**Hand-over after the visit to the regional training authority**

The authority equips public technical colleges with machine-tending cells and will tender for a small six-axis robot arm: 1,000 a year, bare arm only. Each arm loads lathes and mills all day in a teaching workshop.

**Work**
- Payload 5 kg, reach 710 mm to the wrist centre.
- Load moments of 8.4 N m on axes 4 and 5, and 5.6 N m on axis 6.
- Base axis: ±150° at 300°/s or more. Wrist axes: 400°/s or more.
- Repeatability ±0.05 mm.

**Fitting in**
- Existing tables have four M10 holes on a 180 mm square. The base must stay inside a 280 mm square centred on them, connector and air fitting excepted.
- Two technicians lift the arm by hand: 45 kg at most.
- Grippers fit ISO 9409-1-31.5-4-M5, have a 12-pole M12 plug and need two switched air lines. Air comes at 6 bar in a 4 mm tube.
- The college's cabinet has six 200 V servo outputs with 24 V brake supplies, and one 72-pole connector of size 16B.

**Safety and surroundings**
- Fences stand close. The first three axes need mechanical stops that hold if control fails.
- The arm may not sink when power is cut.
- No cable or hose may hang along the arm, where students would catch it.
- Coolant splashes and fine swarf: IP54.

**Ownership**
- Arms stand unplugged for the ten-week summer break and must still know their position afterwards.
- College technicians do the repairs with hand tools. They want every drive serviceable with the arm bolted to its table.

**Price**
- The tender ceiling is €12,000 an arm without cabinet. Price carries most of the points, so cost counts in every choice.

# The design

## What 5 kg at full stretch asks of each joint

The payload weighs 49 N. A moment of 8.4 N m at axis 5 puts its centre 171 mm from the wrist centre. The links are 340 mm from J2 to J3, then 338 mm along and 40 mm up to the wrist, with J2 30 mm ahead of J1. Reach is 30 + 340 + √(338² + 40²) = 710 mm.

Stretched out level, the payload loads J2 with 49 × 0.85 = 42 N m. I estimate the arm's own weight at another 63 N m, so J2 must hold about 105 N m. J3 holds about 41 N m: 25 from the payload and an estimated 16 from the forearm and wrist. Both estimates need weighing.

## Gears that don't give the accuracy away

One arc minute of lost motion at J1 moves the wrist 0.2 mm, four times the allowed error. That rules out ordinary planetary gears. All six joints get strain wave gears with their own crossed roller bearings. Belts between motor and gear set the remaining ratio and let the motors lie where there is room.

Three 400 W motors (1.27 N m) drive J1 to J3, and three 100 W motors (0.32 N m) drive the wrist. Total ratios are 80, 128, 80, 80, 80 and 50. With gear losses, J2 gives 1.27 × 128 × 0.7 = 114 N m and is rated at 113. J3 could give 71 N m but is held to its gear's 44. J4 and J5 are likewise held to 16 and 15 N m, and J6 gives 10.

At 6,500 rpm a ratio of 80 allows 487°/s. J1 is set to 360°/s, J4 to 444 and J5 to 450. J6 runs at 720.

## A forked upper arm

A single-sided upper arm would need fewer machined seats, but its wires would have to pass through a hollow gear at J2 and J3. I use two cheeks with 120 mm between them and the 116 mm wide shoulder and elbow inside. The gear sits in the far cheek. In the near one, a hollow steel journal in a thin 50 × 65 mm bearing supports the other side and passes the wires through a 38 mm lined bore.

A motor in line with the J2 gear would end 201 mm from the arm's middle: 87 mm to the gear's cap plus 114 mm of motor. The cover ends at 113 mm. So both motors lie across the bridge that joins the cheeks. Their centres are 68 mm apart, which excludes an 80 mm motor frame. That is why J2 has a 60 mm frame and the long ratio.

## Wires up the middle of the base

A motor on J1's own axis would fill the bore that the wires need. The J1 gear is therefore hollow, and its motor stands 55 mm in front of the axis in a drum of 185 mm bore. An 80 mm frame there would reach 95 mm from the axis and hit the wall. The foot is 210 mm square, and the furthest screw head behind, other than the connector's, is 125 mm from the axis.

## A wrist with nothing electric in it

A J6 motor in the wrist would be 92 mm long in a body 68 mm wide, and its cables would bend at J5. Both last motors lie across the forearm instead. J6 is driven by a belt to a cross shaft on the J5 axis, then by two 20-tooth mitre gears. The price is coupling: J5 also turns J6, and the controller must correct for it.

J5 and J6 use one size of flat gear in two ratios. Its bearing is rated for 64 N m of tilting.

## Cast links, thin covers

The upper arm milled from solid would start as 144 × 472 × 180 mm, or 33 kg of aluminium. Die casting would need large tools with moving cores for five links, spread over only 1,000 arms a year. Sand casting in A356 suits this volume and the price. General walls are about 6 mm, with 1.1° of draft and 2 mm of stock on machined faces.

The forearm is a box with 5 mm side webs, so its covers carry no load. Covers are moulded in flame-retardant ABS, and one forearm cover fits both sides. Shafts, turntable, journals and tool flange are turned from C45. Motor plates and brackets are laser cut.

## Harness, hose and tool services

One connector feeds a base harness, which meets the arm harness at plugs under the near arm cover. The wires run through J1 to J4 in acetal-lined bores and are tied on both sides of each joint. J4 twists them ±190° over 286 mm, which is 664° per metre. That is hard on the air hose.

A valve under the forearm's roof feeds two M5 ports on top, next to the M12 socket.

## Stopping before the fence

At J1 a steel dog meets a rubber-sleeved pin at 166.3°. The peak torque of 210 N m gives 2.1 kN there. Acting up to 31 mm above the root of the 14 mm pin, it bends the pin to about 250 MPa, against 345 MPa yield for S355 bar over 16 mm thick.

J2 and J3 stop on rubber. The J2 back pad takes (204 + 105) / 0.05 = 6.2 kN on 60 × 28 mm, or 3.7 MPa. The forearm buffer is pressed harder: (96 + 41) / 0.079 = 1.7 kN on at most 30 × 5 mm, over 11 MPa. It needs a larger face unless its rubber is shown to bear that. J4 to J6 have only the controller's limits.

## Swarf, power cuts and summer

Foam gaskets close the covers and plates. Lip seals and O-rings keep the gear grease in. Every motor has a spring-applied brake and a multi-turn absolute encoder. Two lithium cells back up the encoders. Their board comes off with a lid on the rear plate, so the cells can be changed with the connector plugged in.

## Building and repairing

The J1 gear goes into the base from above, its belt and motor from below. Turntable, base harness and shoulder follow. The upper arm is lowered over the shoulder and the J2 gear pushed in through the far cheek. The elbow is then lowered between the cheeks and J3 fitted likewise. Then come J4, forearm, wrist, arm harness and covers.

The J2 and J3 belts lie behind the far arm cover, and J5 and J6 behind the forearm covers. J4 is reached under the elbow cap, with the arm harness unplugged and drawn back; J4 to J6 then lose their backup and must be mastered again.

## Check against the brief

- **Reach:** met at 710 mm.
- **Payload:** to be tested. At full stretch J2 holds about 105 of 113 N m and J3 about 41 of 44. J2 then exceeds its gear's 87 N m rating, though not its 140 N m average limit, so that gear's life suffers if the arm works stretched out all day. Before release that life must be worked out for the tending cycle and the links weighed; either may call for a larger gear.
- **Wrist moments:** met. J4 has 16 N m and J5 has 15, each for about 8.9 with the wrist's weight, and J6 has 10 for 5.6.
- **Base range and speeds:** met. ±165° at 360°/s; slowest wrist axis 444°/s.
- **Repeatability:** to be tested.
- **Table and base room:** met. Four 11 mm holes on 180 mm; 125 mm from the axis against 140.
- **Mass:** to be weighed; specified at 40 kg against 45.
- **Gripper, air and cabinet interfaces:** met. One valve switches both air lines in turn, as a double-acting gripper needs; it can't switch them independently. The authority must be asked whether any gripper needs that; if so, a second valve has to be added.
- **Stops:** to be tested on all three axes. By calculation the J1 pin holds the drive's peak torque. A full-speed crash will bend it, and it is then replaced. For J2 and J3 such a crash has still to be worked out.
- **No sinking:** brakes are fitted on all axes; holding is to be tested.
- **No outside cables on the arm:** met up to the forearm, missed at the wrist. From the socket and air ports the gripper's own cable and tubes run outside, past J5 and J6. J6 is held to ±180°, which still reaches every tool angle; ±360° would twist them twice as far. Before release they need a smooth sleeve that draws in its own slack over that travel and J5's ±115°; its path, length and life have still to be worked out. The inner hose's life in J4 is to be tested.
- **IP54 and ten weeks unplugged:** to be tested. Oily coolant swells the gaskets' EPDM foam, which must become nitrile. At the wiring's 1 mA per encoder, ten weeks take 6 × 1 mA × 1,680 h = 10 A h, about twice what two AA lithium cells hold; the encoders' true standby current must set the cells' size.
- **Service on the table:** missed at J1. Its motor comes out from below, and a new belt also needs the shoulder lifted off. Before release the drum needs a sealed hatch for both, and the base harness needs plugs below J1 so that a belt can pass over its end; this makes the base dearer. On the other five, motor and belt come out in place; changing a gear there is to be tested. The brakes act through the belts, so with J2's or J3's off the arm can drop: a clamp-on prop must hold it first, in whatever pose it stopped, and must be added before release. Still to be worked out are the hatch's place and seal in the drum wall, the room for the plugs, and how the prop clamps on and holds 105 N m at J2 and 41 at J3. The model still lacks the sleeve, the hatch, the plugs below J1 and the prop.
- **Price:** not costed; it must be, against €12,000, before the tender. Sand castings, two motor sizes, one wrist gear size and the shared forearm cover serve it.

design.py (build123d, millimetres) builds the pieces and their assembly, and ends with product, the parts list, where each made piece names the folder of its shop programs. Its other words: bodies: what moves as one, the first standing still; joins: how the copies of a body hold; joints: a tree, each at 0 in the pose drawn; couples: gears, screws, belts and cables; order: each copy with the way it comes from, and how far; show: about six seconds of the product at work; stands: false if it is held, hung or bolted down; mounted: what a wall, door or bench holds; carries: the load of its use; yearly: how many are made in a year; spec: the ratings, loads, sizes and flows of such a product; drives: what moves each axis; tools: tool points with their payload; harnesses: wires and cables with their ends, holds and runs, cut to length. Part 1 of 5:

FILE: design.py
"""Six-axis industrial arm, 710 mm reach, 5 kg payload. It reaches toward -x; the upper arm has its belts on the far side and the harness on the near side."""

import math
from collections import namedtuple
from functools import cache

from build123d import *


# ---------------------------------------------------------------- axes
SHOULDER_OFFSET, J2_HEIGHT = 30, 375
UPPER_ARM, ELBOW_OFFSET, FOREARM, WRIST = 340, 40, 338, 86.5
J2 = Vector(-SHOULDER_OFFSET, 0, J2_HEIGHT)  # origin of shoulder and upper arm
J3 = J2 + Vector(0, 0, UPPER_ARM)  # origin of the elbow
J5 = J3 + Vector(-FOREARM, 0, ELBOW_OFFSET)  # wrist centre: origin of forearm and wrist body
UP, DOWN, FAR, NEAR, REAR, FRONT = (Vector(v) for v in ((0, 0, 1), (0, 0, -1), (0, 1, 0), (0, -1, 0), (1, 0, 0), (-1, 0, 0)))

# ---------------------------------------------------------------- common sizes
HALF = 58  # half the width of shoulder, elbow and forearm
DRAFT = 1.1
SLOPE = math.tan(math.radians(DRAFT))
WALL = 6  # castings
STOCK = 2  # left on cast faces that are machined
LEAD = 0.5  # lead-in chamfers
GASKET, FOAM = 1, 1.5  # a gasket's gap, and the closed-cell EPDM that is squeezed into it
GASKET_INSET, COLLAR_D = 0.5, 6  # a collar round each cover screw stands on the casting and sets that gap
SCREW_INSET, NOTCH, NOTCH_FLOOR = 5, 7, 4  # cover screws: from the edge, width of their notch, plastic under the head
COVER_SLOT, SLOTS_FROM = 4.2, 100  # length of the slots that take up a long cover's shrinkage, and how far from its middle they begin

# ---------------------------------------------------------------- base, outside
FOOT, FOOT_T, FOOT_CORNER, FOOT_PAD, FOOT_RELIEF = 210, 18, 8, 48, 5
FOOT_PITCH, FOOT_HOLE = 180, 11
DRUM_R, DRUM_TOP, BASE_TOP = 101, 204, 226
BOX_HALF, BOX_TOP, BOX_FACE = 66, 192, 115
STOP_BOSS_HALF, STOP_BOSS_TOP = 32, 224
ZERO_LUG_W, ZERO_LUG_TOP = 14, 224

# ---------------------------------------------------------------- shoulder, outside
DISC_R, DISC_LOW, DISC_TOP = 89, BASE_TOP + 1 - J2_HEIGHT, 277 - J2_HEIGHT
BARREL_R, BARREL_EDGE = 69, 6
NECK_HALF, NECK_BACK, NECK_CORNER, NECK_BLEND = 55, 66, 18, 6

# ---------------------------------------------------------------- upper arm, outside
ARM_LOW_R, ARM_TOP_R, ARM_FRONT_R, ARM_BACK_R = 70, 61, 580, 2200
CHEEK_IN, CHEEK_OUT = 60, 90
BRIDGE = [(-1, 83), (67, 83), (67, 230), (-37, 230), (-37, 108.7)]
BRIDGE_ROOM = [(1, 88.5), (62, 88.5), (62, 225), (-32, 225), (-32, 121.5)]  # the wall thickens behind the J2 stop pad
BRIDGE_CORNER = 12
ARM_COVER_H, ARM_COVER_EDGE, ARM_COVER_WALL = 22, 13, 2.5
ARM_SCREWS_FRONT, ARM_SCREWS_BACK = (10, 102, 198, 294), (-17, 92, 202, 314)  # heights above J2; one more at each end

# ---------------------------------------------------------------- elbow, outside
ELBOW_FRONT, ELBOW_REAR = -93, 62
SEAM_HALF = 50  # half the height at the J4 seam
ELBOW_TOP, ELBOW_CREST, ELBOW_CREST_R, ELBOW_REAR_TOP = 93, 22, 70, 71
ELBOW_KEEL, ELBOW_KEEL_R, ELBOW_REAR_LOW = (-10, -73), 62, -50
ELBOW_EDGE = 14
CAP_HALF, CAP_TOP, CAP_LOW, CAP_H = 50, 67, -45, 38
CAP_BROW, CAP_BACK_TOP, CAP_BACK_LOW, CAP_CHIN = 10, 36, -30, 26  # where the two slopes of the cap begin and end
CAP_EDGE, CAP_WALL = 8, 2.5
CAP_SCREW_INSET = 6

# ---------------------------------------------------------------- forearm and wrist, outside
NOSE_R, FOREARM_HALF_H, FOREARM_END = 47, 55, FOREARM + ELBOW_FRONT - 1
FOREARM_BROW, FOREARM_BROW_R, FOREARM_WAIST, FOREARM_WAIST_R = 46, 120, 175, 400
FOREARM_SIDE = 42
FORK_HALF, FORK_DEPTH, FORK_BLEND, FORK_BOSS_R, FORK_BOSS_HALF = 36, 66, 10, 44, 25
FOREARM_COVER_H, FOREARM_COVER_EDGE, FOREARM_COVER_WALL = HALF - FOREARM_SIDE - GASKET, 11, 2
FOREARM_SCREW_X, NOSE_SCREW_ANGLE, END_SCREW_Z = (48, 160), 55, 33
WRIST_R, WRIST_HALF, WRIST_FACE, WRIST_CORNER = 34, 23, 54, 8

# ---------------------------------------------------------------- screws and fits
PITCH = {3: 0.5, 4: 0.7, 5: 0.8, 6: 1, 8: 1.25, 10: 1, 16: 1.5}  # M10 and M16 are the fine threads of union and socket
CLEAR = {3: 3.4, 4: 4.5, 5: 5.5, 6: 6.6, 8: 9}  # ISO 273, medium
CAP_HEAD = {3: (5.5, 2.5), 4: (7, 3), 5: (8.5, 4), 6: (10, 5), 8: (13, 6)}  # ISO 4762: head, key
BUTTON_HEAD = {3: (5.7, 2), 4: (7.6, 2.5)}  # ISO 7380
SUNK_HEAD = {6: (13.44, 4)}  # ISO 10642
LOCK_WASHER_D, LOCK_WASHER_T, LOCK_WASHER_TEETH = 8, 0.5, 11  # DIN 6798 A, M4
Washer = namedtuple("Washer", "bore od t")
WASHER = {4: Washer(4.3, 9, 0.8), 5: Washer(5.3, 10, 1)}  # ISO 7089
LUG_T = 0.7  # the ring terminal under an earth screw's washer
PILOT_PLAY, TABLE_PLAY = 0.04, 0.1  # off a spigot, and off the large turntable
JOURNAL_PLAY, CARTRIDGE_PLAY = 0.3, 0.1  # these find the gear's axis through their bearing before they are screwed tight
SHAFT_FIT = 0.009  # m5 under bearings and keyed hubs
HOUSING_FIT, SLIDE_FIT = 0.02, 0.02  # N7 round a support bearing and g6 in it
END_FLOAT, SUPPORT_FLOAT = 0.1, 0.5  # along an input shaft, and along a support bearing's journal
SHIM_T = 0.5  # each input shaft's stack is measured, and a shim of 0.1 to 1.2 on its outer bearing is chosen to leave that end float
POINT = math.tan(math.radians(20))  # height of a 140 degree drill point over its radius
PLUG_M, PLUG_L = 5, 4  # flush screw plugs of the grease and air ports
SQUEEZED = 0.8  # depth of an O-ring's groove over its cord

# ---------------------------------------------------------------- mastering
# As drawn, a 5 mm pin enters both links' reamed holes at J1, J2, J3 and J5, and a 6 mm key both keyways at J4.
# At J6 a two-pin gauge enters the nose's hole and the flange's dowel hole.
ZERO_PIN, ZERO_DEPTH = 5, 8
J1_ZERO_PCD, J1_ZERO_ANGLE, ARM_ZERO_R, J5_ZERO_R, J6_ZERO_R = 169, 27, 49.5, 38, 29
ZERO_KEY, ZERO_KEY_L, ZERO_KEY_FLOOR = 6, 16, 47  # its floor above J4

# ---------------------------------------------------------------- bought drive units
Servo = namedtuple("Servo", "frame pilot pilot_h pcd screws flange brake_from encoder_from length shaft shaft_l side_entry")
SERVO_400 = Servo(60, 50, 3, 70, 4, 7, 62, 92, 114, 14, 30, False)  # J1 to J3
SERVO_100 = Servo(40, 30, 2.5, 46, 2, 4, 46, 74, 92, 8, 15, False)  # J4: the short type for robots, ordered with its shaft cut from 25 to 15
SERVO_WRIST = SERVO_100._replace(side_entry=True)  # J5 and J6
Hollow = namedtuple("Hollow", "od flange pcd screws m body depth out_z input_z bore shaft out_d out_pcd input_d input_pcd input_m")
HOLLOW_32 = Hollow(147, 11, 132, 12, 5, 115, 32.5, 25, -39.5, 36, 44, 97, 72, 54, 45, 4)  # J1
HOLLOW_17 = Hollow(84, 7, 74, 12, 3, 64, 28.5, 20, -35.5, 19, 24, 54, 40, 32, 25.5, 3)  # J4
Bearing = namedtuple("Bearing", "d od b")
B688, B6901, B6810 = Bearing(8, 16, 5), Bearing(12, 24, 6), Bearing(50, 65, 7)  # ISO 15
INPUT_SEAL, SMALL_SEAL, WRIST_SEAL = Bearing(12, 22, 7), Bearing(8, 14, 4), Bearing(40, 47, 4)  # lip seals
Cup = namedtuple("Cup", "od flange pcd screws m body depth out_d out_t out_pcd out_m out_angles teeth_d teeth_z recess_d recess_z bearing oring")
EIGHT = tuple(22.5 + 45 * k for k in range(8))
CUP_25 = Cup(107, 10, 96, 10, 5, 86, 36, 58, 22, 42, 8, EIGHT, 63.5, -1, 68, 8.5, B6901, (75, 1.5))  # J2
CUP_20 = Cup(93, 10, 82, 8, 5, 72, 28, 45, 14, 32, 6, EIGHT, 50.8, -1, 55, 8.5, B6901, (63, 1.5))  # J3
FLAT_17 = Cup(62, 11, 56, 8, 3, 50, 15, 36, 11, 29, 3, tuple(range(15, 360, 30)), 43.2, 4.5, 46, 9.5, B688, (48, 1))  # J5 and J6: the flat cup unit of size 17, 62 x 26
OUTPUT_ANGLES = {5: [a for a in FLAT_17.out_angles if abs(a - 90) > 15],  # all but the two that the J6 mitre gear passes
                 6: [a + s for a in (90, 180, 270) for s in (-15, 15)]}  # in pairs, between the tool's threads
PROUD = 3  # an output flange stands out of its gear as a pilot
KEYS = {8: (2, 6), 12: (4, 10), 14: (5, 12)}  # DIN 6885 A: shaft, then width and length
FLAT = 0.5  # depth of a set screw's flat
MITRE_TEETH, MITRE_MODULE, MITRE_FACE, MITRE_BACK, MITRE_HUB, MITRE_SCREW = 20, 1, 4.5, 20, 16, 16
MITRE_SHIM = Bearing(8, 14, 0.5)  # DIN 988, chosen by thickness to set the backlash
INPUT_SHIM, SMALL_SHIM = Bearing(17, B6901.od, SHIM_T), Bearing(13, B688.od, SHIM_T)  # they touch the outer ring only

# ---------------------------------------------------------------- belts
Profile = namedtuple("Profile", "pitch width back land tooth groove middle reach")  # middle: above the pulley's end; reach: above the motor's face
Groove = namedtuple("Groove", "depth root_r flank tip_r")  # the H section of ISO 13050
HTD5 = Profile(5, 9, 1.17, 0.57, ((0.5, 1.97), (1.1, 1.57), (1.45, 0.9), (1.55, 0.2), (1.9, 0)), Groove(2.16, 1.56, 7, 0.48), 6.5, 23.5)
HTD5_WIDE = HTD5._replace(width=15, middle=9.5, reach=20.5)
HTD3 = Profile(3, 6, 0.8, 0.38, ((0.3, 1.16), (0.65, 0.92), (0.85, 0.5), (0.92, 0.12), (1.13, 0)), Groove(1.28, 0.91, 7, 0.3), 4.5, 11)
MOTOR_TEETH, BELT_MARGIN = 25, 1
# Each strand is set to more than half the pull at peak torque, by its note: J1 110 N (400 Hz), J2 65 N (175), J3 50 N (125), J4 30 N (450), J5 24 N (195), J6 32 N (225).
BELTS = {1: (HTD5_WIDE, 40, 275), 2: (HTD5, 32, 390), 3: (HTD5, 25, 425), 4: (HTD3, 40, 201), 5: (HTD3, 25, 285), 6: (HTD3, 25, 285)}  # driven teeth, length


def pitch_r(profile, teeth):
    return teeth * profile.pitch / (2 * math.pi)


def span(axis):
    """The centre distance at which that axis' belt is taut."""
    profile, teeth, length = BELTS[axis]
    r1, r2 = pitch_r(profile, teeth), pitch_r(profile, MOTOR_TEETH)
    straight = (length - math.pi * (r1 + r2)) / 4
    return straight + math.sqrt(straight**2 - (r1 - r2) ** 2 / 2)


# ---------------------------------------------------------------- J1 and the inside of the base
J1_SEAT, DECK_T, DRUM_BORE_R = 222, 15, 92.5
POST, POST_R, POST_Z = (-44, 49.5), 7.5, 145  # the J1 motor plate hangs on two posts
BIG_PLATE_T, SMALL_PLATE_T, SLOT_TRAVEL = 5, 4, 3  # motor plates
JACK_Y, JACK_FACE, JACK_LUG_T = 39, -11, 10  # two jack screws push the J1 motor plate; a key reaches them with the battery lid off
TABLE_D, TABLE_T, TABLE_RECESS, TABLE_GRIP = 160, 14, 2, 8  # turntable
TABLE_PCD, TABLE_ANGLES, SHOULDER_GRIP = 148, [s * a for s in (1, -1) for a in (14, 40, 79, 90, 101)], 7
TABLE_Z = J1_SEAT + HOLLOW_32.out_z
DOWEL, DOWEL_L, FOOT_DOWELS = 6, 16, ((-72, -94), (72, 94))
SLEEVE_FLANGE_T, PULLEY_RIM = 2, 2.5
BOTTOM_R, BOTTOM_T, BOTTOM_PCD, BOTTOM_REBATE_R = 103.5, 2, 199, 97
PANEL_HALF, PANEL_LOW, PANEL_TOP, PANEL_T, BOX_WALL = 64, 16, 186, 4, 10
WINDOW_W, WINDOW_H, WINDOW_R, WINDOW_REBATE = 100, 154, 6, 5.5  # behind the connector plate
CONNECTOR_Z, CONNECTOR_HOLES, CONNECTOR_CUTOUT = 72, (103, 32), (82, 35)  # size 16B, EN 175301-801
HOUSING_FLANGE, HOUSING_H, HOOD_H, HOOD_W, HOOD_T, GLAND_Y, GLAND_H, CABLE_D = 4, 28, 73, 93, 43, 22, 19, 15
UNION_AT, EARTH_AT, OUTER_EARTH_AT = (-40, 38), (38, 40), (38, 29)  # (y, z) on the connector plate
BATTERY_BOARD, BATTERY_HOLES, BATTERY_Z, SPACER_H, BOARD_T = (82, 64), (74, 56), 144, 5, 1.6
LID, LID_T, LID_HOLES, LID_RECESS, LID_WINDOW = (107, 82), 4.5, (100, 66), (93, 75), (85, 67)  # battery lid
CELL_X, CELL_Y, CELL_PEGS = -25, (19, 0), ((2.75, 6), (49.25, -6))  # plus pads of two AA holders, and their pegs from there
STOP_X, STOP_PIN_D, STOP_TOP = 101, 14, 258
STOP_FOOT_D, STOP_FLOOR, STOP_SEAT, STOP_TAPER, STOP_CHANNEL = 18, 182, 218, 3, 30  # the pin's foot stands in a bore, under a channel in which it can bend
STOP_SLEEVE_D, STOP_SLEEVE_H, STOP_SLEEVE_Z = 18, 20, 232
DOG_W, DOG_REACH, DOG_NOSE_LOW, DOG_TOP = 30, 105, 233, 263  # it meets the sleeve at 166.3 degrees
DOG_BLOW, DOG_RELIEF = 246, 40  # below this height its flanks fall back at this angle, so a pin that leans keeps its lever
DOG_SEAT, DOG_LOW, DOG_SCREW_Z, DOG_GRIP = 78, 228, 253, 12.5  # its root fills a notch in the shoulder's skirt and is screwed to a flat of the steel turntable
ZERO_W, ZERO_H, ZERO_T, ZERO_PITCH, ZERO_Z, DISC_FLAT = 32, 14, 2, 20, 257, 87

# ---------------------------------------------------------------- J2, J3 and the inside of the upper arm
GEAR_SEAT, JOURNAL_SEAT, SUPPORT_SEAT, SUPPORT_BOSS = 72, 68, 50, 44  # distances from the arm's middle
SUPPORT_OPENING = 60  # the output screws go in through it
JOURNAL_D, JOURNAL_T, JOURNAL_PCD, JOURNAL_PILOT, JOURNAL_BORE = 86, 6, 76, 66, 42
OUTPUT_GRIP = {2: 10, 3: 8, 5: 4, 6: 5.5}  # wall under an axis' output screws
WASHER_RING_T = {2: 4, 3: 4, 4: 3}  # one steel ring spreads those screws' load on a casting
LINER_BORE, LINER_FLANGE, LINER_T = 38, 48, 2  # keeps the harness off a journal's steel
MOTOR_SEAT, MOTOR_X, ARM_PLATE_HALF, ARM_PLATE_SLOTS = 78, 14, 43, (37, 22)
BRACKET_T, BRACKET_PITCH, BRACKET_REACH, TIE_PAD, PAD_T = 2, 36, 28, (20, 6), 2  # harness brackets
POST_BRACKET_T, POST_BRACKET_H, POST_BRACKET_TOE, POST_BRACKET_TIE = 3, 62, 13, 54
TRAY_BRACKET_X, TRAY_BRACKET_Y, TRAY_BRACKET_Z = 54, -76, (92, 226)
TABLE_BRACKET_Y, PANEL_BRACKET_Z = 33, 41
TABLE_EARTH_X, TRAY_EARTH_Z = -50, 159
J2_PAD_SIZE, J3_PAD_SIZE, J3_PAD_LEVER = (60, 28), (80, 17), 68  # one pad on the bridge's bevel stops J2 forward; one on its top, outside the cap's sweep, J3 backward
J2_PAD_T = 6
J2_PAD_LEVER = 50  # a second J2 pad, on a seat under the bridge, meets the neck's back squarely at 90 degrees
J3_STOPS, STOP_PAD_T = (-56, 187), 8
BUFFER_ANGLE, BUFFER_R, BUFFER_L, BUFFER_T, BUFFER_H = 240, 79, 30, 10, 7  # the forearm buffer's face lies on a radius of J3, inside the far cheek
BUFFER_LUG_T = 14  # the cast lug behind it
RELIEF_R, RELIEF_Y, RELIEF_END = 60, 50, 98  # the elbow's far side passes that lug 3 away; where this relief begins, it meets the buffer squarely

# ---------------------------------------------------------------- J4 and the inside of the elbow
FOREARM_RECESS, FOREARM_GRIP = 2, 8
J4_SEAT = FOREARM_END - FOREARM - FOREARM_RECESS + HOLLOW_17.out_z
BULKHEAD_T, J4_WEB, J4_WEB_GAP, J4_WEB_TOP = 11, -29.5, 22, 47
J4_PLATE_HALF, J4_PLATE_TOP, J4_SLOT_Y, J4_SLOT_LOW, J4_SLOT_HIGH = 34, 47, 28, 17, 40
WEDGE_GAP, WEDGE_BEVEL = 4.5, 1  # two countersunk screws stand this far above the J4 motor plate, and their cones push its bevelled edge down
HATCH_HALF, HATCH_LOW, HATCH_TOP, HATCH_WALL = 37, -40, 50, 8  # opening under the cap
ELBOW_BRACKET, ELBOW_EARTH = (-3, 56), (28, 56)  # (y, z) on the cap's seat
ELBOW_TIE, ELBOW_INLET, J4_BUNDLE = 75, (-20, 18), 8  # under the cap the harness is tied where it comes in from J3, turns, and is tied again on the axis of J4
DRIVER_HOLE, DRIVER_BOSS_R, DRIVER_BOSS_T = 46, 28, 13  # in the fork's wall: a straight driver reaches the J4 output screws
FORK_PLUG_D, FORK_PLUG_T, FORK_PLUG_SEAT = 47, 7, 10  # a sealing cap closes it; its seat is bored H8 to ISO 6194-1, behind a cast lead-in

# ---------------------------------------------------------------- J5, J6 and the inside of the forearm
J5_SEAT, WRIST_MOTOR_SEAT, WRIST_MOTOR_Z = 31, 38, 22
WRIST_PLATE_SLOTS = ((-27, 6), (27, -15))
WRIST_CAVITY, CARTRIDGE_PCD, CARTRIDGE_D, CARTRIDGE_GRIP, CARTRIDGE_END = 36, 44, 54, 18, 44.5
CARTRIDGE_ORING, VALVE_ORING = (WRIST_CAVITY, 1), (6, 1)
CAP_T = {CUP_25: 5, CUP_20: 5, FLAT_17: 2.5}  # flanges of the input caps
J5_BEARING_Z, J5_BOSS_D = 3.5, 20  # the J5 cap holds its bearing in the dish of the wave generator
J6_SINK, J6_BEARING_SEAT, J6_GREASE_Z = 2.5, 28.5, 42  # the J6 gear is piloted in the wrist body; the others from the wrist centre
J6_SEAT = WRIST_FACE - J6_SINK + FLAT_17.flange
NOSE_H, NOSE_GRIP, NOSE_NECK = 17.5, 13.5, 6
TOOL_D, TOOL_PCD, TOOL_THREAD, TOOL_RECESS, TOOL_DOWEL = 40, 31.5, (5, 8), (20, 6), (5, 6)  # ISO 9409-1-31.5-4-M5
TOOL_T = WRIST - J6_SEAT - FLAT_17.depth
NICKEL = 0.005  # on the tool flange, whose sizes hold after plating
WEB_T, BAY_HALF_H, BAY_END = 5, 46, 139  # a shear web on each side joins roof and floor, which are thicker along the motors' bay
MOTOR_WINDOW = [(BAY_END, BAY_HALF_H), (BAY_END, -2, 8), (158, -18, 10), (158, -BAY_HALF_H, 12)]  # its rear edge in the far web; the near one is its mirror image
BOARD_WINDOW = [(156, -12), (156, -48), (221, -48), (221, -12)]  # in the near web
VALVE_WINDOW = [(158, 45), (158, 16), (210, 16), (210, -37), (235, -37), (235, 45)]  # in the far web; its leg lets the cutter in to the seat of the J4 screws
RIBS_X, RIBS_Z, RIBS_NEAR, RIB_L = 188, -30, -24, 13  # two ribs carry the signal board
BRACKET_RIB, BRACKET_RIB_PITCH = Vector(147, J4_BUNDLE / 2 + PAD_T, -33.5), 9  # a third carries the harness bracket
FOREARM_TIE = 132  # on the axis of J4, in the notch between the motors
SIGNAL_BOARD = (60, 30)
FOREARM_EARTH = Vector(180, -FOREARM_SIDE, 20)  # on the near web
COVER_POSTS, COVER_POST_D, COVER_RIBS_X, COVER_RIB = ((60, -13), (123, -22)), 6, (145, 175, 205), (1.1, 4)  # they keep a pressed cover off the pulleys
SOCKET_X, SOCKET_SEAT = 155, 53
VALVE_X, VALVE_Y, VALVE_TOP, VALVE_SIZE, VALVE_SCREWS, VALVE_GRIP = 190, 19, 44, (46, 20, 18), 40, 5
WORK_PORTS, EXHAUST_PORT = [Vector(-9, 3), Vector(9, 3)], Vector(0, -4)  # M5 threads through the roof, 18 apart for push-in fittings
PORT_FACE, PORT_FACE_Z, ARM_HOSE = (31, 20), 52.5, 3


# ================================================================ sketch and feature helpers
def facing(way, at=(0, 0, 0)):
    """The plane through a point that looks along one of the six ways."""
    return Plane(at, x_dir=(0, 1, 0) if abs(way.X) > 0.5 else (1, 0, 0), z_dir=way)


def side(y):
    """The plane at y on which side views are sketched, as (x, z)."""
    return Plane.XZ.offset(-y)


def polar(r, angle):
    return r * math.cos(math.radians(angle)), r * math.sin(math.radians(angle))


def outline(points, radius=0):
    """A polygon's face. A third number of a point is that corner's own radius."""
    with BuildSketch() as sketch:
        area = sum(a[0] * b[1] - b[0] * a[1] for a, b in zip(points, [*points[1:], points[0]]))
        Polygon(*[p[:2] for p in (points if area > 0 else points[::-1])], align=None)
        for p in points:
            if r := (p[2] if len(p) > 2 else radius):
                fillet(sketch.vertices().sort_by_distance((*p[:2], 0))[0], r)
    return sketch.face()


def oblong(u0, u1, v0, v1, radius=0):
    return outline([(u0, v0), (u1, v0), (u1, v1), (u0, v1)], radius)


def centred(w, h, r, u=0, v=0):
    return oblong(u - w / 2, u + w / 2, v - h / 2, v + h / 2, r)


def disc(r, u=0, v=0):
    return Face(Wire.make_circle(r, Plane((u, v, 0))))


def across(face, y0, y1, mode=Mode.ADD, taper=0):
    """Extrudes a side view from y0 to y1."""
    return extrude(side(y0) * face, abs(y1 - y0), dir=FAR if y1 > y0 else NEAR, taper=taper, mode=mode) if not taper else add(drafted(face, y0, y1, taper), mode=mode)


def drafted(face, y0, y1, taper):
    with BuildPart() as prism:
        extrude(face, abs(y1 - y0), taper=taper)
        if y1 > y0:
            mirror(about=Plane.XY, mode=Mode.REPLACE)
    return side(y0) * prism.solid()


def upright(face, z0, z1, mode=Mode.ADD, taper=0):
    """Extrudes a plan view from z0 up to z1."""
    return extrude(Plane.XY.offset(z0) * face, z1 - z0, dir=UP, taper=taper, mode=mode)


def lengthwise(face, x0, x1, mode=Mode.ADD):
    """Extrudes an end view, sketched as (y, z), from x0 back to x1."""
    return extrude(Plane.YZ.offset(x0) * face, x1 - x0, dir=REAR, mode=mode)


def turned(profile, mode=Mode.ADD, on=Plane.XY):
    """Revolves a half section of (radius, height) points about a plane's normal."""
    return revolve(on.location * (Plane.XZ * outline(profile)), Axis(on.origin, on.z_dir), mode=mode)


def ring(way, centre, pcd, angles):
    """Points on a bolt circle. A count spaces them evenly, half a step off the x axis."""
    angles = [(k + 0.5) * 360 / angles for k in range(angles)] if isinstance(angles, int) else angles
    return [facing(way, centre).from_local_coords(polar(pcd / 2, a)) for a in angles]


def pair(centre, way, pitch):
    return [Vector(centre) + way * (s * pitch / 2) for s in (-1, 1)]


def spoke(centre, angle):
    """The plane through a hinge along y and a radius at this angle of the side view; it looks toward greater angles."""
    c, s = polar(1, angle)
    return Plane(centre, x_dir=(c, 0, s), z_dir=(-s, 0, c))


def corners(u, v):
    return [(a * u, b * v) for a in (-1, 1) for b in (-1, 1)]


# Machined features. way: where the tool comes from. at: the middle of the floor. height: of the metal above the floor.
Facing = namedtuple("Facing", "name way at w h height")
Pocket = namedtuple("Pocket", "name way at w h r height cored", defaults=[False])
Bore = namedtuple("Bore", "name way at d height cored fit", defaults=[0, False])  # cored: the hole that is there before; a fit has a lead-in
Holes = namedtuple("Holes", "name way points d depth kind", defaults=["drill"])  # kind: drill, tap, ream, flat, or bore after a drill; points lie in the mouth


def drilled(holes):
    """Diameter and depth of the drill that goes first."""
    if holes.kind == "tap":
        return round(holes.d - PITCH[holes.d], 1), holes.depth + 2 * PITCH[holes.d]
    return (round(holes.d - 0.2, 1), holes.depth + 1) if holes.kind == "ream" else (holes.d, holes.depth)


def cutters(feature):
    with BuildPart() as tool:
        if isinstance(feature, Holes):
            d, depth = drilled(feature)
            step = [(feature.d / 2, -feature.depth), (d / 2, -feature.depth)] if d < feature.d else []
            turned([(0, 0), (feature.d / 2, 0), *step, (d / 2, -depth), (0, -depth - POINT * d / 2 * (feature.kind not in ("flat", "bore")))])
        elif isinstance(feature, Bore):
            r, h = feature.d / 2, feature.height
            turned([(0, 0), (r, 0), *([(r, h - LEAD), (r + LEAD, h)] if feature.fit else [(r, h)]), (0, h)])
        else:
            upright(oblong(-feature.w / 2, feature.w / 2, -feature.h / 2, feature.h / 2, getattr(feature, "r", 0)), 0, feature.height)
    return [facing(feature.way, p).location * tool.solid() for p in (feature.points if isinstance(feature, Holes) else [feature.at])]


def machine(features):
    for feature in features:
        add(cutters(feature), mode=Mode.SUBTRACT)


def round_piece(profile, features=()):
    with BuildPart() as piece:
        turned(profile)
        machine(features)
    return piece.part


def flat_piece(blank, thickness, features=()):
    with BuildPart() as piece:
        upright(blank, 0, thickness)
        machine(features)
    return piece.part


def pierced(face, holes=(), d=0, windows=()):
    with BuildSketch() as blank:
        add(face)
        for window in windows:
            add(window, mode=Mode.SUBTRACT)
        if holes:
            with Locations(*[tuple(p)[:2] for p in holes]):
                Circle(d / 2, mode=Mode.SUBTRACT)
    return blank.face()


# ================================================================ where gears and motors lie
def beside(axis, offset):
    return math.sqrt(span(axis) ** 2 - offset**2)


J4_CENTRE = Vector(J4_SEAT, 0, ELBOW_OFFSET)
GEAR = {1: facing(UP, UP * J1_SEAT), 2: facing(FAR, J2 + FAR * GEAR_SEAT), 3: facing(FAR, J3 + FAR * GEAR_SEAT),
        4: facing(FRONT, J3 + J4_CENTRE), 5: facing(FAR, J5 + FAR * J5_SEAT), 6: facing(UP, J5 + DOWN * J6_SEAT)}
UNIT = {1: HOLLOW_32, 2: CUP_25, 3: CUP_20, 4: HOLLOW_17, 5: FLAT_17, 6: FLAT_17}
MOTOR = {1: Plane((-span(1), 0, POST_Z - BIG_PLATE_T), x_dir=FAR, z_dir=UP),
         2: facing(FAR, J2 + Vector(MOTOR_X, MOTOR_SEAT, beside(2, MOTOR_X))),
         3: facing(FAR, J3 + Vector(MOTOR_X, MOTOR_SEAT, -beside(3, MOTOR_X))),
         4: facing(FRONT, J3 + Vector(J4_WEB + SMALL_PLATE_T, 0, ELBOW_OFFSET - span(4))),
         5: facing(FAR, J5 + Vector(beside(5, WRIST_MOTOR_Z), WRIST_MOTOR_SEAT, WRIST_MOTOR_Z)),
         6: facing(NEAR, J5 + Vector(beside(6, WRIST_MOTOR_Z), -WRIST_MOTOR_SEAT, -WRIST_MOTOR_Z))}
CASE = GEAR | {5: Plane(GEAR[5].origin, x_dir=(MOTOR[5].origin - J5 - FAR * WRIST_MOTOR_SEAT).rotate(Axis.Y, 180 / FLAT_17.screws), z_dir=FAR)}  # the J5 belt passes between its gear's screws
SERVO = {1: SERVO_400, 2: SERVO_400, 3: SERVO_400, 4: SERVO_100, 5: SERVO_WRIST, 6: SERVO_WRIST}
SLOTS = {1: [(s * POST[1], -span(1) - POST[0]) for s in (-1, 1)], 2: corners(*ARM_PLATE_SLOTS), 3: corners(*ARM_PLATE_SLOTS),
         4: [(s * J4_SLOT_Y, v) for s in (-1, 1) for v in (J4_SLOT_LOW, -J4_SLOT_HIGH)], 5: WRIST_PLATE_SLOTS, 6: WRIST_PLATE_SLOTS}


def slot_points(axis, z=0):
    """Where the screws of a motor plate stand, z above the motor's face."""
    return [MOTOR[axis].from_local_coords((*p, z)) for p in SLOTS[axis]]


def panel_screws():
    low, top = PANEL_LOW + SCREW_INSET, PANEL_TOP - SCREW_INSET
    return [(s * (PANEL_HALF - SCREW_INSET), z) for s in (-1, 1) for z in (low, (low + top) / 2, top)]


# ================================================================ outer shapes of the links
@cache
def base_outside():
    """Foot, drum, rear box, stop boss and zero lug, as cast."""
    drum_top_r = DRUM_R - SLOPE * (DRUM_TOP - FOOT_T)
    with BuildPart() as base:
        upright(oblong(-FOOT / 2, FOOT / 2, -FOOT / 2, FOOT / 2, FOOT_CORNER), -STOCK, FOOT_T, taper=DRAFT)
        turned([(0, FOOT_T), (DRUM_R, FOOT_T), (drum_top_r, DRUM_TOP, 20), (DISC_R, BASE_TOP + STOCK), (0, BASE_TOP + STOCK)])
        fillet([e for e in base.edges().filter_by(GeomType.CIRCLE) if abs(e.radius - DRUM_R) < 0.01], 3)
        back = BOX_FACE + STOCK + SLOPE * (BOX_TOP + STOCK)
        upright(oblong(0, back, -BOX_HALF - 2, BOX_HALF + 2, 5), -STOCK, BOX_TOP, taper=DRAFT)
        upright(oblong(DISC_R - 10, BOX_FACE + STOCK, -STOP_BOSS_HALF, STOP_BOSS_HALF, 3), BOX_TOP - 1, STOP_BOSS_TOP + STOCK, taper=DRAFT)
        upright(oblong(0.5 - drum_top_r, 10 - DISC_R, -ZERO_LUG_W / 2, ZERO_LUG_W / 2, 3), DRUM_TOP - 6, ZERO_LUG_TOP, taper=DRAFT)
    return base.part


@cache
def shoulder_outside():
    """Disc on J1, neck and barrel on J2, as cast."""
    wide, fall = 2 * DISC_R, 2 * DISC_R * SLOPE
    with BuildPart() as shoulder:
        lengthwise(outline([(-wide, DISC_LOW - STOCK), (wide, DISC_LOW - STOCK), (wide, DISC_TOP + fall), (-wide, DISC_TOP - fall)]), -wide, wide)
        flank = NECK_BACK - 3 * SLOPE * NECK_HALF
        upright(outline([(-DISC_R, -NECK_HALF), (flank, -NECK_HALF), (NECK_BACK, 0, 200), (flank, NECK_HALF), (-DISC_R, NECK_HALF)], NECK_CORNER), DISC_LOW, 0)
        fillet([e for face in shoulder.faces() for wire in face.inner_wires() for e in wire.edges()], NECK_BLEND)
        split(bisect_by=Plane.XZ)
        mirror(about=Plane.XZ)
        upright(disc(DISC_R, SHOULDER_OFFSET), DISC_LOW - STOCK, 0, Mode.INTERSECT)
        turned([(0, -HALF), (BARREL_R, -HALF, BARREL_EDGE), (BARREL_R + SLOPE * HALF, 0), (BARREL_R, HALF, BARREL_EDGE), (0, HALF)], on=Plane((0, 0, 0), x_dir=UP, z_dir=FAR))
    return shoulder.part


def arc_centre(to_j2, to_j3):
    """The point ahead of the upper arm at these distances from J2 and J3."""
    z = (to_j2**2 - to_j3**2 + UPPER_ARM**2) / (2 * UPPER_ARM)
    return Vector(-math.sqrt(to_j2**2 - z**2), z)


FRONT_CENTRE = arc_centre(ARM_FRONT_R + ARM_LOW_R, ARM_FRONT_R + ARM_TOP_R)
BACK_CENTRE = arc_centre(ARM_BACK_R - ARM_LOW_R, ARM_BACK_R - ARM_TOP_R)


def arm_outline(inset=0.0):
    """Side view of the upper arm: two round ends, a hollow front and a crowned back, all tangent."""
    low, top, r_low, r_top = Vector(0, 0), Vector(0, UPPER_ARM), ARM_LOW_R - inset, ARM_TOP_R - inset
    front_low, front_top = (c + (FRONT_CENTRE - c).normalized() * r for c, r in ((low, r_low), (top, r_top)))
    back_low, back_top = (c - (BACK_CENTRE - c).normalized() * r for c, r in ((low, r_low), (top, r_top)))
    with BuildSketch() as sketch:
        with BuildLine():
            ThreePointArc(front_low, (0, -r_low), back_low)
            ThreePointArc(back_low, BACK_CENTRE + Vector(ARM_BACK_R - inset, 0), back_top)
            ThreePointArc(back_top, (0, UPPER_ARM + r_top), front_top)
            ThreePointArc(front_top, FRONT_CENTRE + Vector(ARM_FRONT_R + inset, 0), front_low)
        make_face()
    return sketch.face()


def arm_screws():
    """(x, z, outward angle) of the ten screws of an upper arm cover."""
    screws = [(0, SCREW_INSET - ARM_LOW_R, -90), (0, UPPER_ARM + ARM_TOP_R - SCREW_INSET, 90)]
    for heights, centre, r, turn in ((ARM_SCREWS_FRONT, FRONT_CENTRE, ARM_FRONT_R + SCREW_INSET, 180), (ARM_SCREWS_BACK, BACK_CENTRE, ARM_BACK_R - SCREW_INSET, 0)):
        angle = math.degrees(math.asin(heights[0] / (ARM_LOW_R - SCREW_INSET)))
        angle = 180 - angle if turn else angle
        screws.append((*polar(ARM_LOW_R - SCREW_INSET, angle), angle))
        for z in heights[1:]:
            angle = math.degrees(math.asin((z - centre.Y) / r))
            screws.append((centre.X + polar(r, angle)[0], z, angle + turn))
    return screws


@cache
def elbow_outside():
    """The elbow as cast: its side view, drafted from the middle, with rounded edges."""
    front, rear, low = ELBOW_FRONT - STOCK, ELBOW_REAR + STOCK, ELBOW_OFFSET - SEAM_HALF - 1
    beyond = lambda a, b: (b[0] + (b[0] - a[0]) * 0.4, b[1] + (b[1] - a[1]) * 0.4)
    crest = (ELBOW_CREST, ELBOW_TOP)
    view = outline([beyond(ELBOW_KEEL, (ELBOW_FRONT, low)), (*ELBOW_KEEL, ELBOW_KEEL_R), beyond(ELBOW_KEEL, (ELBOW_REAR, ELBOW_REAR_LOW)),
                    beyond(crest, (ELBOW_REAR, ELBOW_REAR_TOP)), (*crest, ELBOW_CREST_R), beyond(crest, (ELBOW_FRONT, ELBOW_OFFSET + SEAM_HALF + 1))])
    with BuildPart() as elbow:
        across(view, 0, -HALF, taper=DRAFT)
        fillet(elbow.faces().sort_by(Axis.Y)[0].edges().filter_by_position(Axis.X, front, rear), ELBOW_EDGE)
        across(oblong(front - 1, rear + 1, -2 * ELBOW_TOP, 2 * ELBOW_TOP), 0, -HALF - 1, Mode.INTERSECT, DRAFT)
        mirror(about=Plane.XZ)
    return elbow.part


def forearm_outline(inset=0.0, end=FOREARM_END):
    """Side view of the forearm from its nose to x = end."""
    r, high = NOSE_R - inset, FOREARM_HALF_H - inset
    rise = math.atan2(FOREARM_HALF_H, FOREARM_BROW) - math.asin(NOSE_R / math.hypot(FOREARM_BROW, FOREARM_HALF_H))
    fall = math.atan2(FOREARM_HALF_H - SEAM_HALF, FOREARM_END - FOREARM_WAIST)
    brow, waist = FOREARM_BROW + inset * math.tan(rise / 2), FOREARM_WAIST - inset * math.tan(fall / 2)
    top = [(-r * math.sin(rise), r * math.cos(rise)), (brow, high), (waist, high), (end, high - (end - waist) * math.tan(fall))]
    with BuildSketch() as sketch:
        with BuildLine():
            Polyline(*[(x, -z) for x, z in top], *top[::-1])
            ThreePointArc(top[0], (-r, 0), (top[0][0], -top[0][1]))
        make_face()
        for x, radius in ((brow, FOREARM_BROW_R), (waist, FOREARM_WAIST_R)):
            fillet(sketch.vertices().filter_by_position(Axis.X, x - 0.1, x + 0.1), radius - inset)
    return sketch.face()


def forearm_screws():
    """(x, z, outward angle) of the nine screws of a forearm cover."""
    return ([(*polar(NOSE_R - SCREW_INSET, 180 + a), 180 + a) for a in (-NOSE_SCREW_ANGLE, 0, NOSE_SCREW_ANGLE)]
            + [(x, s * (FOREARM_HALF_H - SCREW_INSET), s * 90) for x in FOREARM_SCREW_X for s in (1, -1)]
            + [(FOREARM_END - SCREW_INSET, s * END_SCREW_Z, 0) for s in (1, -1)])


@cache
def fork_gap():
    """The room between the forearm's cheeks, less their two round bosses."""
    with BuildPart() as gap:
        upright(oblong(-NOSE_R - 30, FORK_DEPTH, -FORK_HALF, FORK_HALF, FORK_BLEND), -FOREARM_HALF_H - 25, FOREARM_HALF_H + 25)
        for way in (FAR, NEAR):
            turned([(0, FORK_BOSS_HALF), (FORK_BOSS_R, FORK_BOSS_HALF, 2), (FORK_BOSS_R, FORK_HALF + 1), (0, FORK_HALF + 1)], Mode.SUBTRACT, facing(way))
    return gap.part


# ================================================================ moulded covers: the rim lies on z = 0
def notched(screws, wall, height):
    """Cuts the screws' notches from a cover's outside or, with a wall, their bosses from its inside."""
    with BuildSketch() as slot:
        SlotCenterPoint((6, 0), (0, 0), NOTCH + 1.6 * wall)
    with BuildPart() as notch:
        upright(slot.face(), -1 if wall else NOTCH_FLOOR, height + 1, taper=-DRAFT)
    add([Location((x, y, 0), angle) * notch.solid() for x, y, angle in screws], mode=Mode.SUBTRACT)


@cache
def arm_cover_form(wall=0.0):
    """Outside of an upper arm cover or, with a wall, the room in it."""
    with BuildPart() as form:
        upright(arm_outline(wall), 0, ARM_COVER_H - wall, taper=2)
        fillet(form.faces().sort_by(Axis.Z)[-1].edges(), ARM_COVER_EDGE - wall)
        notched(arm_screws(), wall, ARM_COVER_H)
    return form.part


@cache
def forearm_cover_form(wall=0.0):
    with BuildPart() as form:
        upright(forearm_outline(wall, FOREARM_END - wall), 0, FOREARM_COVER_H - wall, taper=2)
        fillet(form.faces().sort_by(Axis.Z)[-1].edges().sort_by(Axis.X)[:-1], FOREARM_COVER_EDGE - wall)
        notched(forearm_screws(), wall, FOREARM_COVER_H)
        if wall:
            stiffened(FOREARM_COVER_H - wall)
    return form.part


def stiffened(top):
    """Leaves a forearm cover's ribs and hollow posts standing in the room under its top."""
    (root, height), r = COVER_RIB, COVER_POST_D / 2
    for x in COVER_RIBS_X:
        tip = root / 2 - SLOPE * height
        across(outline([(x - root / 2, top), (x - tip, top - height), (x + tip, top - height), (x + root / 2, top)]), -FOREARM_HALF_H, FOREARM_HALF_H, Mode.SUBTRACT)
    for p in COVER_POSTS:
        lean = SLOPE * top / 2
        turned([(r - root, top), (r - root + lean, 0), (r - lean, 0), (r, top)], Mode.SUBTRACT, Plane(Vector(p)))


def cap_screws():
    return [(s * (CAP_HALF - CAP_SCREW_INSET), z, up * (90 - s * 45)) for z, up in ((CAP_TOP - CAP_SCREW_INSET, 1), (CAP_LOW + CAP_SCREW_INSET, -1)) for s in (1, -1)]

@cache
def elbow_cap_form(wall=0.0):
    lean = math.tan(math.radians(3))
    view = outline([(CAP_LOW - 10 * lean, -10), (CAP_TOP + 10 * lean, -10), (CAP_TOP - CAP_BROW * lean, CAP_BROW, 16), (CAP_BACK_TOP, CAP_H, 16), (CAP_BACK_LOW, CAP_H, 14), (CAP_LOW + CAP_CHIN * lean, CAP_CHIN, 14)])
    if wall:
        view = Face(view.outer_wire().offset_2d(-wall))
    half = CAP_HALF - wall
    with BuildPart() as form:
        lengthwise(view, -HALF, HALF)
        across(outline([(-half - 5 * lean, -5), (half + 5 * lean, -5), (half - 50 * lean, 50), (50 * lean - half, 50)]), -100, 100, Mode.INTERSECT)
        flanks = form.faces().sort_by(Axis.X)
        fillet([e for f in (flanks[0], flanks[-1]) for e in f.edges() if e.center().Z > -4], CAP_EDGE - wall)
        split(bisect_by=Plane.XY)
        notched(cap_screws(), wall, CAP_H)
    return form.part


def collars(screws):
    collar = round_piece([(0, -GASKET), (COLLAR_D / 2 - 0.1, -GASKET), (COLLAR_D / 2, 0), (0, 0)])
    return [Pos(x, y) * collar for x, y, *_ in screws]


def cover_holes(screws):
    """Round holes near a cover's middle place it; those toward its ends are slots along it."""
    points = [Vector(x, y) for x, y, *_ in screws]
    middle = sum(points, Vector()) / len(points)
    with BuildPart() as holes:
        with BuildSketch(Plane.XY.offset(-GASKET)):
            for p in points:
                away = p - middle
                with Locations(p):
                    if away.length > SLOTS_FROM:
                        SlotOverall(COVER_SLOT, CLEAR[3], rotation=90 * (abs(away.Y) > abs(away.X)))
                    else:
                        Circle(CLEAR[3] / 2)
        extrude(amount=NOTCH_FLOOR + GASKET)
    return holes.solids()


def cover(form, wall, screws, mirrored=False):
    with BuildPart() as shell:
        add(form())
        add(form(wall), mode=Mode.SUBTRACT)
        add(collars(screws))
        add(cover_holes(screws), mode=Mode.SUBTRACT)
        if mirrored:
            mirror(about=Plane.XZ, mode=Mode.REPLACE)
    return shell.part


def make_near_arm_cover():
    return cover(arm_cover_form, ARM_COVER_WALL, arm_screws())


def make_far_arm_cover():
    return cover(arm_cover_form, ARM_COVER_WALL, arm_screws(), mirrored=True)


def make_forearm_cover():
    return cover(forearm_cover_form, FOREARM_COVER_WALL, forearm_screws())


def make_elbow_cap():
    return cover(elbow_cap_form, CAP_WALL, cap_screws())


# ================================================================ base
PANEL_MIDDLE = (PANEL_LOW + PANEL_TOP) / 2
BOTTOM_SCREWS = ring(DOWN, UP * FOOT_RELIEF, BOTTOM_PCD, 8)
JACKS = pair((JACK_FACE, 0, POST_Z - BIG_PLATE_T / 2), FAR, 2 * JACK_Y)
STOP_SCREW_Z, STOP_SCREW_Y = (STOP_FLOOR + STOP_SEAT) / 2, STOP_FOOT_D / 2 + 10
BASE_CUTS = [
    Facing("foot", DOWN, (8, 0, 0), FOOT + 30, FOOT + 10, STOCK),
    Pocket("relief along x", DOWN, UP * FOOT_RELIEF, FOOT + 70, FOOT - 2 * FOOT_PAD, 12, FOOT_RELIEF),
    Pocket("relief along y", DOWN, UP * FOOT_RELIEF, FOOT - 2 * FOOT_PAD, FOOT + 40, 12, FOOT_RELIEF),
    Bore("bottom plate seat", DOWN, UP * FOOT_RELIEF, 2 * BOTTOM_R + 2, FOOT_RELIEF, 2 * DRUM_BORE_R),
    Bore("bottom gasket rebate", DOWN, UP * (FOOT_RELIEF + GASKET), 2 * BOTTOM_REBATE_R, GASKET, 2 * DRUM_BORE_R),
    Holes("foot bolts", DOWN, [(*p, 0) for p in corners(FOOT_PITCH / 2, FOOT_PITCH / 2)], FOOT_HOLE, FOOT_T + 1),
    Holes("foot dowels", DOWN, [(*p, 0) for p in FOOT_DOWELS], DOWEL, 10, "ream"),
    Holes("bottom plate screws", DOWN, BOTTOM_SCREWS, 3, 8.5, "tap"),
    Holes("motor posts", DOWN, slot_points(1, BIG_PLATE_T - STOCK), 2 * POST_R + 1, STOCK, "flat"),
    Holes("motor plate screws", DOWN, slot_points(1, BIG_PLATE_T), 5, 13, "tap"),
    Facing("top", UP, UP * BASE_TOP, 2 * DRUM_R, 2 * DRUM_R, STOCK),
    Pocket("stop boss", UP, (STOP_X + 10, 0, STOP_BOSS_TOP), STOP_CHANNEL + 12, 2 * STOP_BOSS_HALF + 26, 12, BASE_TOP - STOP_BOSS_TOP),
    Pocket("stop pin channel", UP, (STOP_X + 3, 0, STOP_SEAT), STOP_CHANNEL + 4, STOP_CHANNEL, 4.5, BASE_TOP - STOP_SEAT),
    Bore("stop pin seat", UP, (STOP_X, 0, STOP_FLOOR), STOP_FOOT_D, STOP_SEAT - STOP_FLOOR, 0, True),
    Bore("gear flange seat", UP, UP * J1_SEAT, HOLLOW_32.od + 2, BASE_TOP - J1_SEAT, HOLLOW_32.body - 2 * STOCK),
    Bore("gear bore", UP, UP * (J1_SEAT - DECK_T - 1), HOLLOW_32.body, DECK_T + 1, HOLLOW_32.body - 2 * STOCK, True),
    Holes("gear screws", UP, ring(UP, UP * J1_SEAT, HOLLOW_32.pcd, HOLLOW_32.screws), 5, 11, "tap"),
    Holes("zero hole", UP, ring(UP, UP * BASE_TOP, J1_ZERO_PCD, [J1_ZERO_ANGLE]), ZERO_PIN, ZERO_DEPTH, "ream"),
    Facing("rear box", REAR, (BOX_FACE, 0, BASE_TOP / 2), 2 * BOX_HALF + 10, BASE_TOP + 10, 4 * STOCK),
    Pocket("window", REAR, (BOX_FACE - BOX_WALL - 1, 0, PANEL_MIDDLE), WINDOW_W, WINDOW_H, WINDOW_R, BOX_WALL + 1, True),
    Pocket("gasket rebate", REAR, (BOX_FACE - GASKET, 0, PANEL_MIDDLE), WINDOW_W + 2 * WINDOW_REBATE, WINDOW_H + 2 * WINDOW_REBATE, WINDOW_R + WINDOW_REBATE, GASKET, True),
    Holes("connector plate screws", REAR, [(BOX_FACE, *p) for p in panel_screws()], 4, BOX_WALL + 1.5, "tap"),
    Holes("jack screws", REAR, JACKS, 5, JACK_LUG_T + 2, "tap"),
    Holes("way to the stop pin screw", FAR, [(STOP_X, STOP_BOSS_HALF, STOP_SCREW_Z)], CLEAR[4], STOP_BOSS_HALF - STOP_SCREW_Y),
    Holes("stop pin screw", FAR, [(STOP_X, STOP_SCREW_Y, STOP_SCREW_Z)], 4, STOP_SCREW_Y - STOP_FOOT_D / 2 + 2, "tap"),
]


def rounded_box(x0, x1, half, z0, z1):
    with BuildPart() as box:
        upright(oblong(x0, x1, -half, half), z0, z1)
        fillet(box.edges(), 3)
    return box.part


@cache
def base_room():
    under, inner = J1_SEAT - DECK_T, BOX_FACE - BOX_WALL
    with BuildPart() as room:
        neck = HOLLOW_32.body / 2 - STOCK
        turned([(0, -STOCK), (DRUM_BORE_R, -STOCK), (DRUM_BORE_R, under, 14), (neck, under), (neck, BASE_TOP + STOCK), (0, BASE_TOP + STOCK)])
        add(rounded_box(0, inner, BOX_HALF - WALL - 1.5, PANEL_LOW - 4, BOX_TOP - WALL))
        lengthwise(oblong(STOCK - WINDOW_W / 2, WINDOW_W / 2 - STOCK, PANEL_MIDDLE + STOCK - WINDOW_H / 2, PANEL_MIDDLE - STOCK + WINDOW_H / 2, 5), inner, BOX_FACE + 5 * STOCK)
        upright(disc(STOP_FOOT_D, STOP_X), PANEL_MIDDLE + WINDOW_H / 2, under, Mode.SUBTRACT)
        for s in (-1, 1):  # a post, its rib to the wall, and its arm with the lug of a jack screw
            upright(disc(POST_R, POST[0], s * POST[1]), POST_Z - STOCK, under, Mode.SUBTRACT)
            rib = oblong(math.hypot(*POST), DRUM_R, -WALL / 2, WALL / 2).rotate(Axis.Z, math.degrees(math.atan2(s * POST[1], POST[0])))
            upright(rib, POST_Z + 3, under, Mode.SUBTRACT)
            arm = outline([(POST[0], POST_Z + 3), (JACK_FACE - 2, POST_Z + 3), (JACK_FACE - 2, POST_Z + 12), (POST[0], POST_Z + 36)])
            across(arm, s * (POST[1] - WALL / 2), s * (POST[1] + WALL / 2), Mode.SUBTRACT)
            upright(oblong(JACK_FACE - JACK_LUG_T, JACK_FACE, s * (JACK_Y - 5), s * (POST[1] + 5), 2), POST_Z - 9, POST_Z + 12, Mode.SUBTRACT)
    return room.part


def casting(outside, room, cuts):
    with BuildPart() as link:
        add(outside)
        add(room, mode=Mode.SUBTRACT)
        machine(cuts)
    return link.part


def make_base():
    return casting(base_outside(), base_room(), BASE_CUTS)


# ================================================================ shoulder
def output_cuts(axis):
    """What shoulder and elbow share: the socket for a gear's output on the far side, and a bearing seat and a zero hole on the near side."""
    gear = UNIT[axis]
    face, grip = GEAR_SEAT - gear.depth, OUTPUT_GRIP[axis]
    return [
        Bore("room for the gear", FAR, FAR * (face + PROUD - 1), gear.body + 2, HALF - face - PROUD + 1),
        Bore("output pilot", FAR, FAR * face, gear.out_d, PROUD - 1, 0, True),
        Holes("output screws", FAR, ring(FAR, FAR * face, gear.out_pcd, gear.out_angles), CLEAR[gear.out_m], grip + STOCK + 1),
        Bore("support bearing seat", NEAR, NEAR * SUPPORT_SEAT, B6810.od - HOUSING_FIT, HALF - SUPPORT_SEAT, SUPPORT_OPENING - 2 * STOCK, True),
        Bore("opening", NEAR, NEAR * (SUPPORT_BOSS - 1), SUPPORT_OPENING, SUPPORT_SEAT - SUPPORT_BOSS + 1, SUPPORT_OPENING - 2 * STOCK),
        Bore("seat of the output screws", NEAR, FAR * (face - grip), gear.out_pcd + 2 * gear.out_m + 1, STOCK),
        Holes("zero hole", NEAR, [NEAR * HALF + FRONT * ARM_ZERO_R], ZERO_PIN, ZERO_DEPTH, "ream"),
    ]


def output_bosses(axis):
    """Leaves the metal for output_cuts standing in a room, and cores the near side."""
    gear = UNIT[axis]
    face, r, pad = GEAR_SEAT - gear.depth, gear.body / 2 + 1, gear.out_pcd / 2 + gear.out_m - 0.5
    inner = face - OUTPUT_GRIP[axis]
    turned([(0, inner - STOCK), (pad, inner - STOCK), (pad, inner + STOCK), (r + WALL, inner + STOCK, 6), (r + WALL, HALF), (0, HALF)], Mode.SUBTRACT, facing(FAR))
    turned([(SUPPORT_OPENING / 2 - STOCK, SUPPORT_BOSS), (B6810.od / 2 + WALL, SUPPORT_BOSS, 3), (B6810.od / 2 + WALL, HALF), (SUPPORT_OPENING / 2 - STOCK, HALF)], Mode.SUBTRACT, facing(NEAR))
    across(oblong(-ARM_ZERO_R - WALL, -B6810.od / 2, -WALL, WALL, 5), -SUPPORT_BOSS - 1, -HALF, Mode.SUBTRACT)
    across(disc(SUPPORT_OPENING / 2 - STOCK), -SUPPORT_BOSS, -HALF)


def gear_recess(gear):
    """The cup that the pattern leaves for a gear."""
    floor, r = GEAR_SEAT - gear.depth + PROUD - 1 + STOCK, gear.body / 2 - 1
    return facing(FAR).location * round_piece([(0, floor), (r - 1, floor, 3), (r, HALF), (0, HALF)])


ON_J1, SHOULDER_SEAT = REAR * SHOULDER_OFFSET, TABLE_Z + TABLE_T - J2_HEIGHT
DOG_AT, ZERO_AT = Vector(-DOG_SEAT, 0, DOG_SCREW_Z), Vector(0, -DISC_FLAT, ZERO_Z)
SHOULDER_CUTS = [
    Facing("skirt", DOWN, ON_J1 + UP * DISC_LOW, 2 * DISC_R + 12, 2 * DISC_R + 4, 2.5 * STOCK),
    Bore("turntable seat", DOWN, ON_J1 + UP * SHOULDER_SEAT, TABLE_D - 3 * STOCK, STOCK, 56),
    Bore("turntable pilot", DOWN, ON_J1 + UP * SHOULDER_SEAT, TABLE_D, SHOULDER_SEAT - DISC_LOW, TABLE_D - 3 * STOCK, True),
    Holes("turntable screws", DOWN, ring(UP, ON_J1 + UP * SHOULDER_SEAT, TABLE_PCD, TABLE_ANGLES), CLEAR[5], 18),
    Holes("dowel", DOWN, ring(UP, ON_J1 + UP * SHOULDER_SEAT, TABLE_PCD, [0]), DOWEL, DOWEL_L / 2 + 1, "ream"),
    Holes("J1 zero hole", DOWN, ring(UP, ON_J1 + UP * DISC_LOW, J1_ZERO_PCD, [J1_ZERO_ANGLE]), ZERO_PIN, DISC_TOP - DISC_LOW + 0.5, "ream"),
    Holes("counterbores", UP, ring(UP, ON_J1 + UP * (SHOULDER_SEAT + SHOULDER_GRIP + 10), TABLE_PCD, TABLE_ANGLES), 10, 10, "flat"),
    *output_cuts(2),
    Pocket("zero plate seat", NEAR, ZERO_AT - J2, ZERO_W + 24, ZERO_H + 2, 5, 3),
    Holes("zero plate screws", NEAR, pair(ZERO_AT - J2, REAR, ZERO_PITCH), 4, 10, "tap"),
    Pocket("dog notch", FRONT, Vector(LEAD - DOG_SEAT, 0, (DOG_TOP + DOG_LOW) / 2 - 4) - J2, DOG_W + TABLE_PLAY, DOG_TOP - DOG_LOW + 8 + TABLE_PLAY, 4.5, DISC_R - DOG_SEAT + 1.5),
]


@cache
def shoulder_room():
    half, skirt, throat = NECK_HALF - WALL, TABLE_D / 2 - STOCK, TABLE_PCD / 2 - 11
    with BuildPart() as room:
        upright(oblong(SHOULDER_OFFSET - DISC_R + 2 * WALL, NECK_BACK - WALL - 2, -half, half, NECK_CORNER - WALL), DISC_LOW, 0)  # the front is thick for the J2 stop
        turned([(0, DISC_LOW), (throat, DISC_LOW), (throat, SHOULDER_SEAT + 8), (DISC_R - WALL, SHOULDER_SEAT + 12, 6), (DISC_R - WALL, 0), (0, 0)], Mode.INTERSECT, Plane(ON_J1))
        upright(disc(skirt, SHOULDER_OFFSET), DISC_LOW - STOCK, SHOULDER_SEAT - STOCK)
        turned([(0, WALL - HALF), (BARREL_R - WALL, WALL - HALF, 2), (BARREL_R - WALL, HALF - WALL, 2), (0, HALF - WALL)], on=Plane((0, 0, 0), x_dir=UP, z_dir=FAR))
        output_bosses(2)
    return room.part


def make_shoulder():
    return casting(shoulder_outside(), [shoulder_room(), gear_recess(CUP_25)], SHOULDER_CUTS)


# ================================================================ upper arm
def gear_seat_cuts(gear, centre):
    """What both ends of the upper arm share: a gear in the far cheek, a journal in the near one."""
    far, near = centre + FAR * GEAR_SEAT, centre + NEAR * JOURNAL_SEAT
    return [
        Bore("gear flange seat", FAR, far, gear.od + 2, STOCK, gear.body - 2 * STOCK),
        Bore("gear bore", FAR, centre + FAR * (CHEEK_IN - 1), gear.body, GEAR_SEAT - CHEEK_IN + 1, gear.body - 2 * STOCK, True),
        Holes("gear screws", FAR, ring(FAR, far, gear.pcd, gear.screws), gear.m, GEAR_SEAT - CHEEK_IN + 2, "tap"),
        Bore("journal seat", NEAR, near, JOURNAL_D + 4, STOCK, JOURNAL_PILOT - 2 * STOCK),
        Bore("journal bore", NEAR, centre + NEAR * (CHEEK_IN - 1), JOURNAL_PILOT, JOURNAL_SEAT - CHEEK_IN + 1, JOURNAL_PILOT - 2 * STOCK, True),
        Holes("journal screws", NEAR, ring(NEAR, near, JOURNAL_PCD, 6), 4, JOURNAL_SEAT - CHEEK_IN + 2, "tap"),
        Holes("zero hole", NEAR, [centre + NEAR * (CHEEK_IN + WALL) + FRONT * ARM_ZERO_R], ZERO_PIN, WALL + 1, "ream"),
    ]


ARM_ENDS = ((CUP_25, Vector()), (CUP_20, UP * UPPER_ARM))
MOTOR_HEIGHTS = [(MOTOR[axis].origin - J2).Z for axis in (2, 3)]
TRAY_BOSSES = [p for z in TRAY_BRACKET_Z for p in pair((TRAY_BRACKET_X, TRAY_BRACKET_Y, z), UP, BRACKET_PITCH)]
TRAY_EARTH = Vector(TRAY_BRACKET_X, TRAY_BRACKET_Y, TRAY_EARTH_Z)
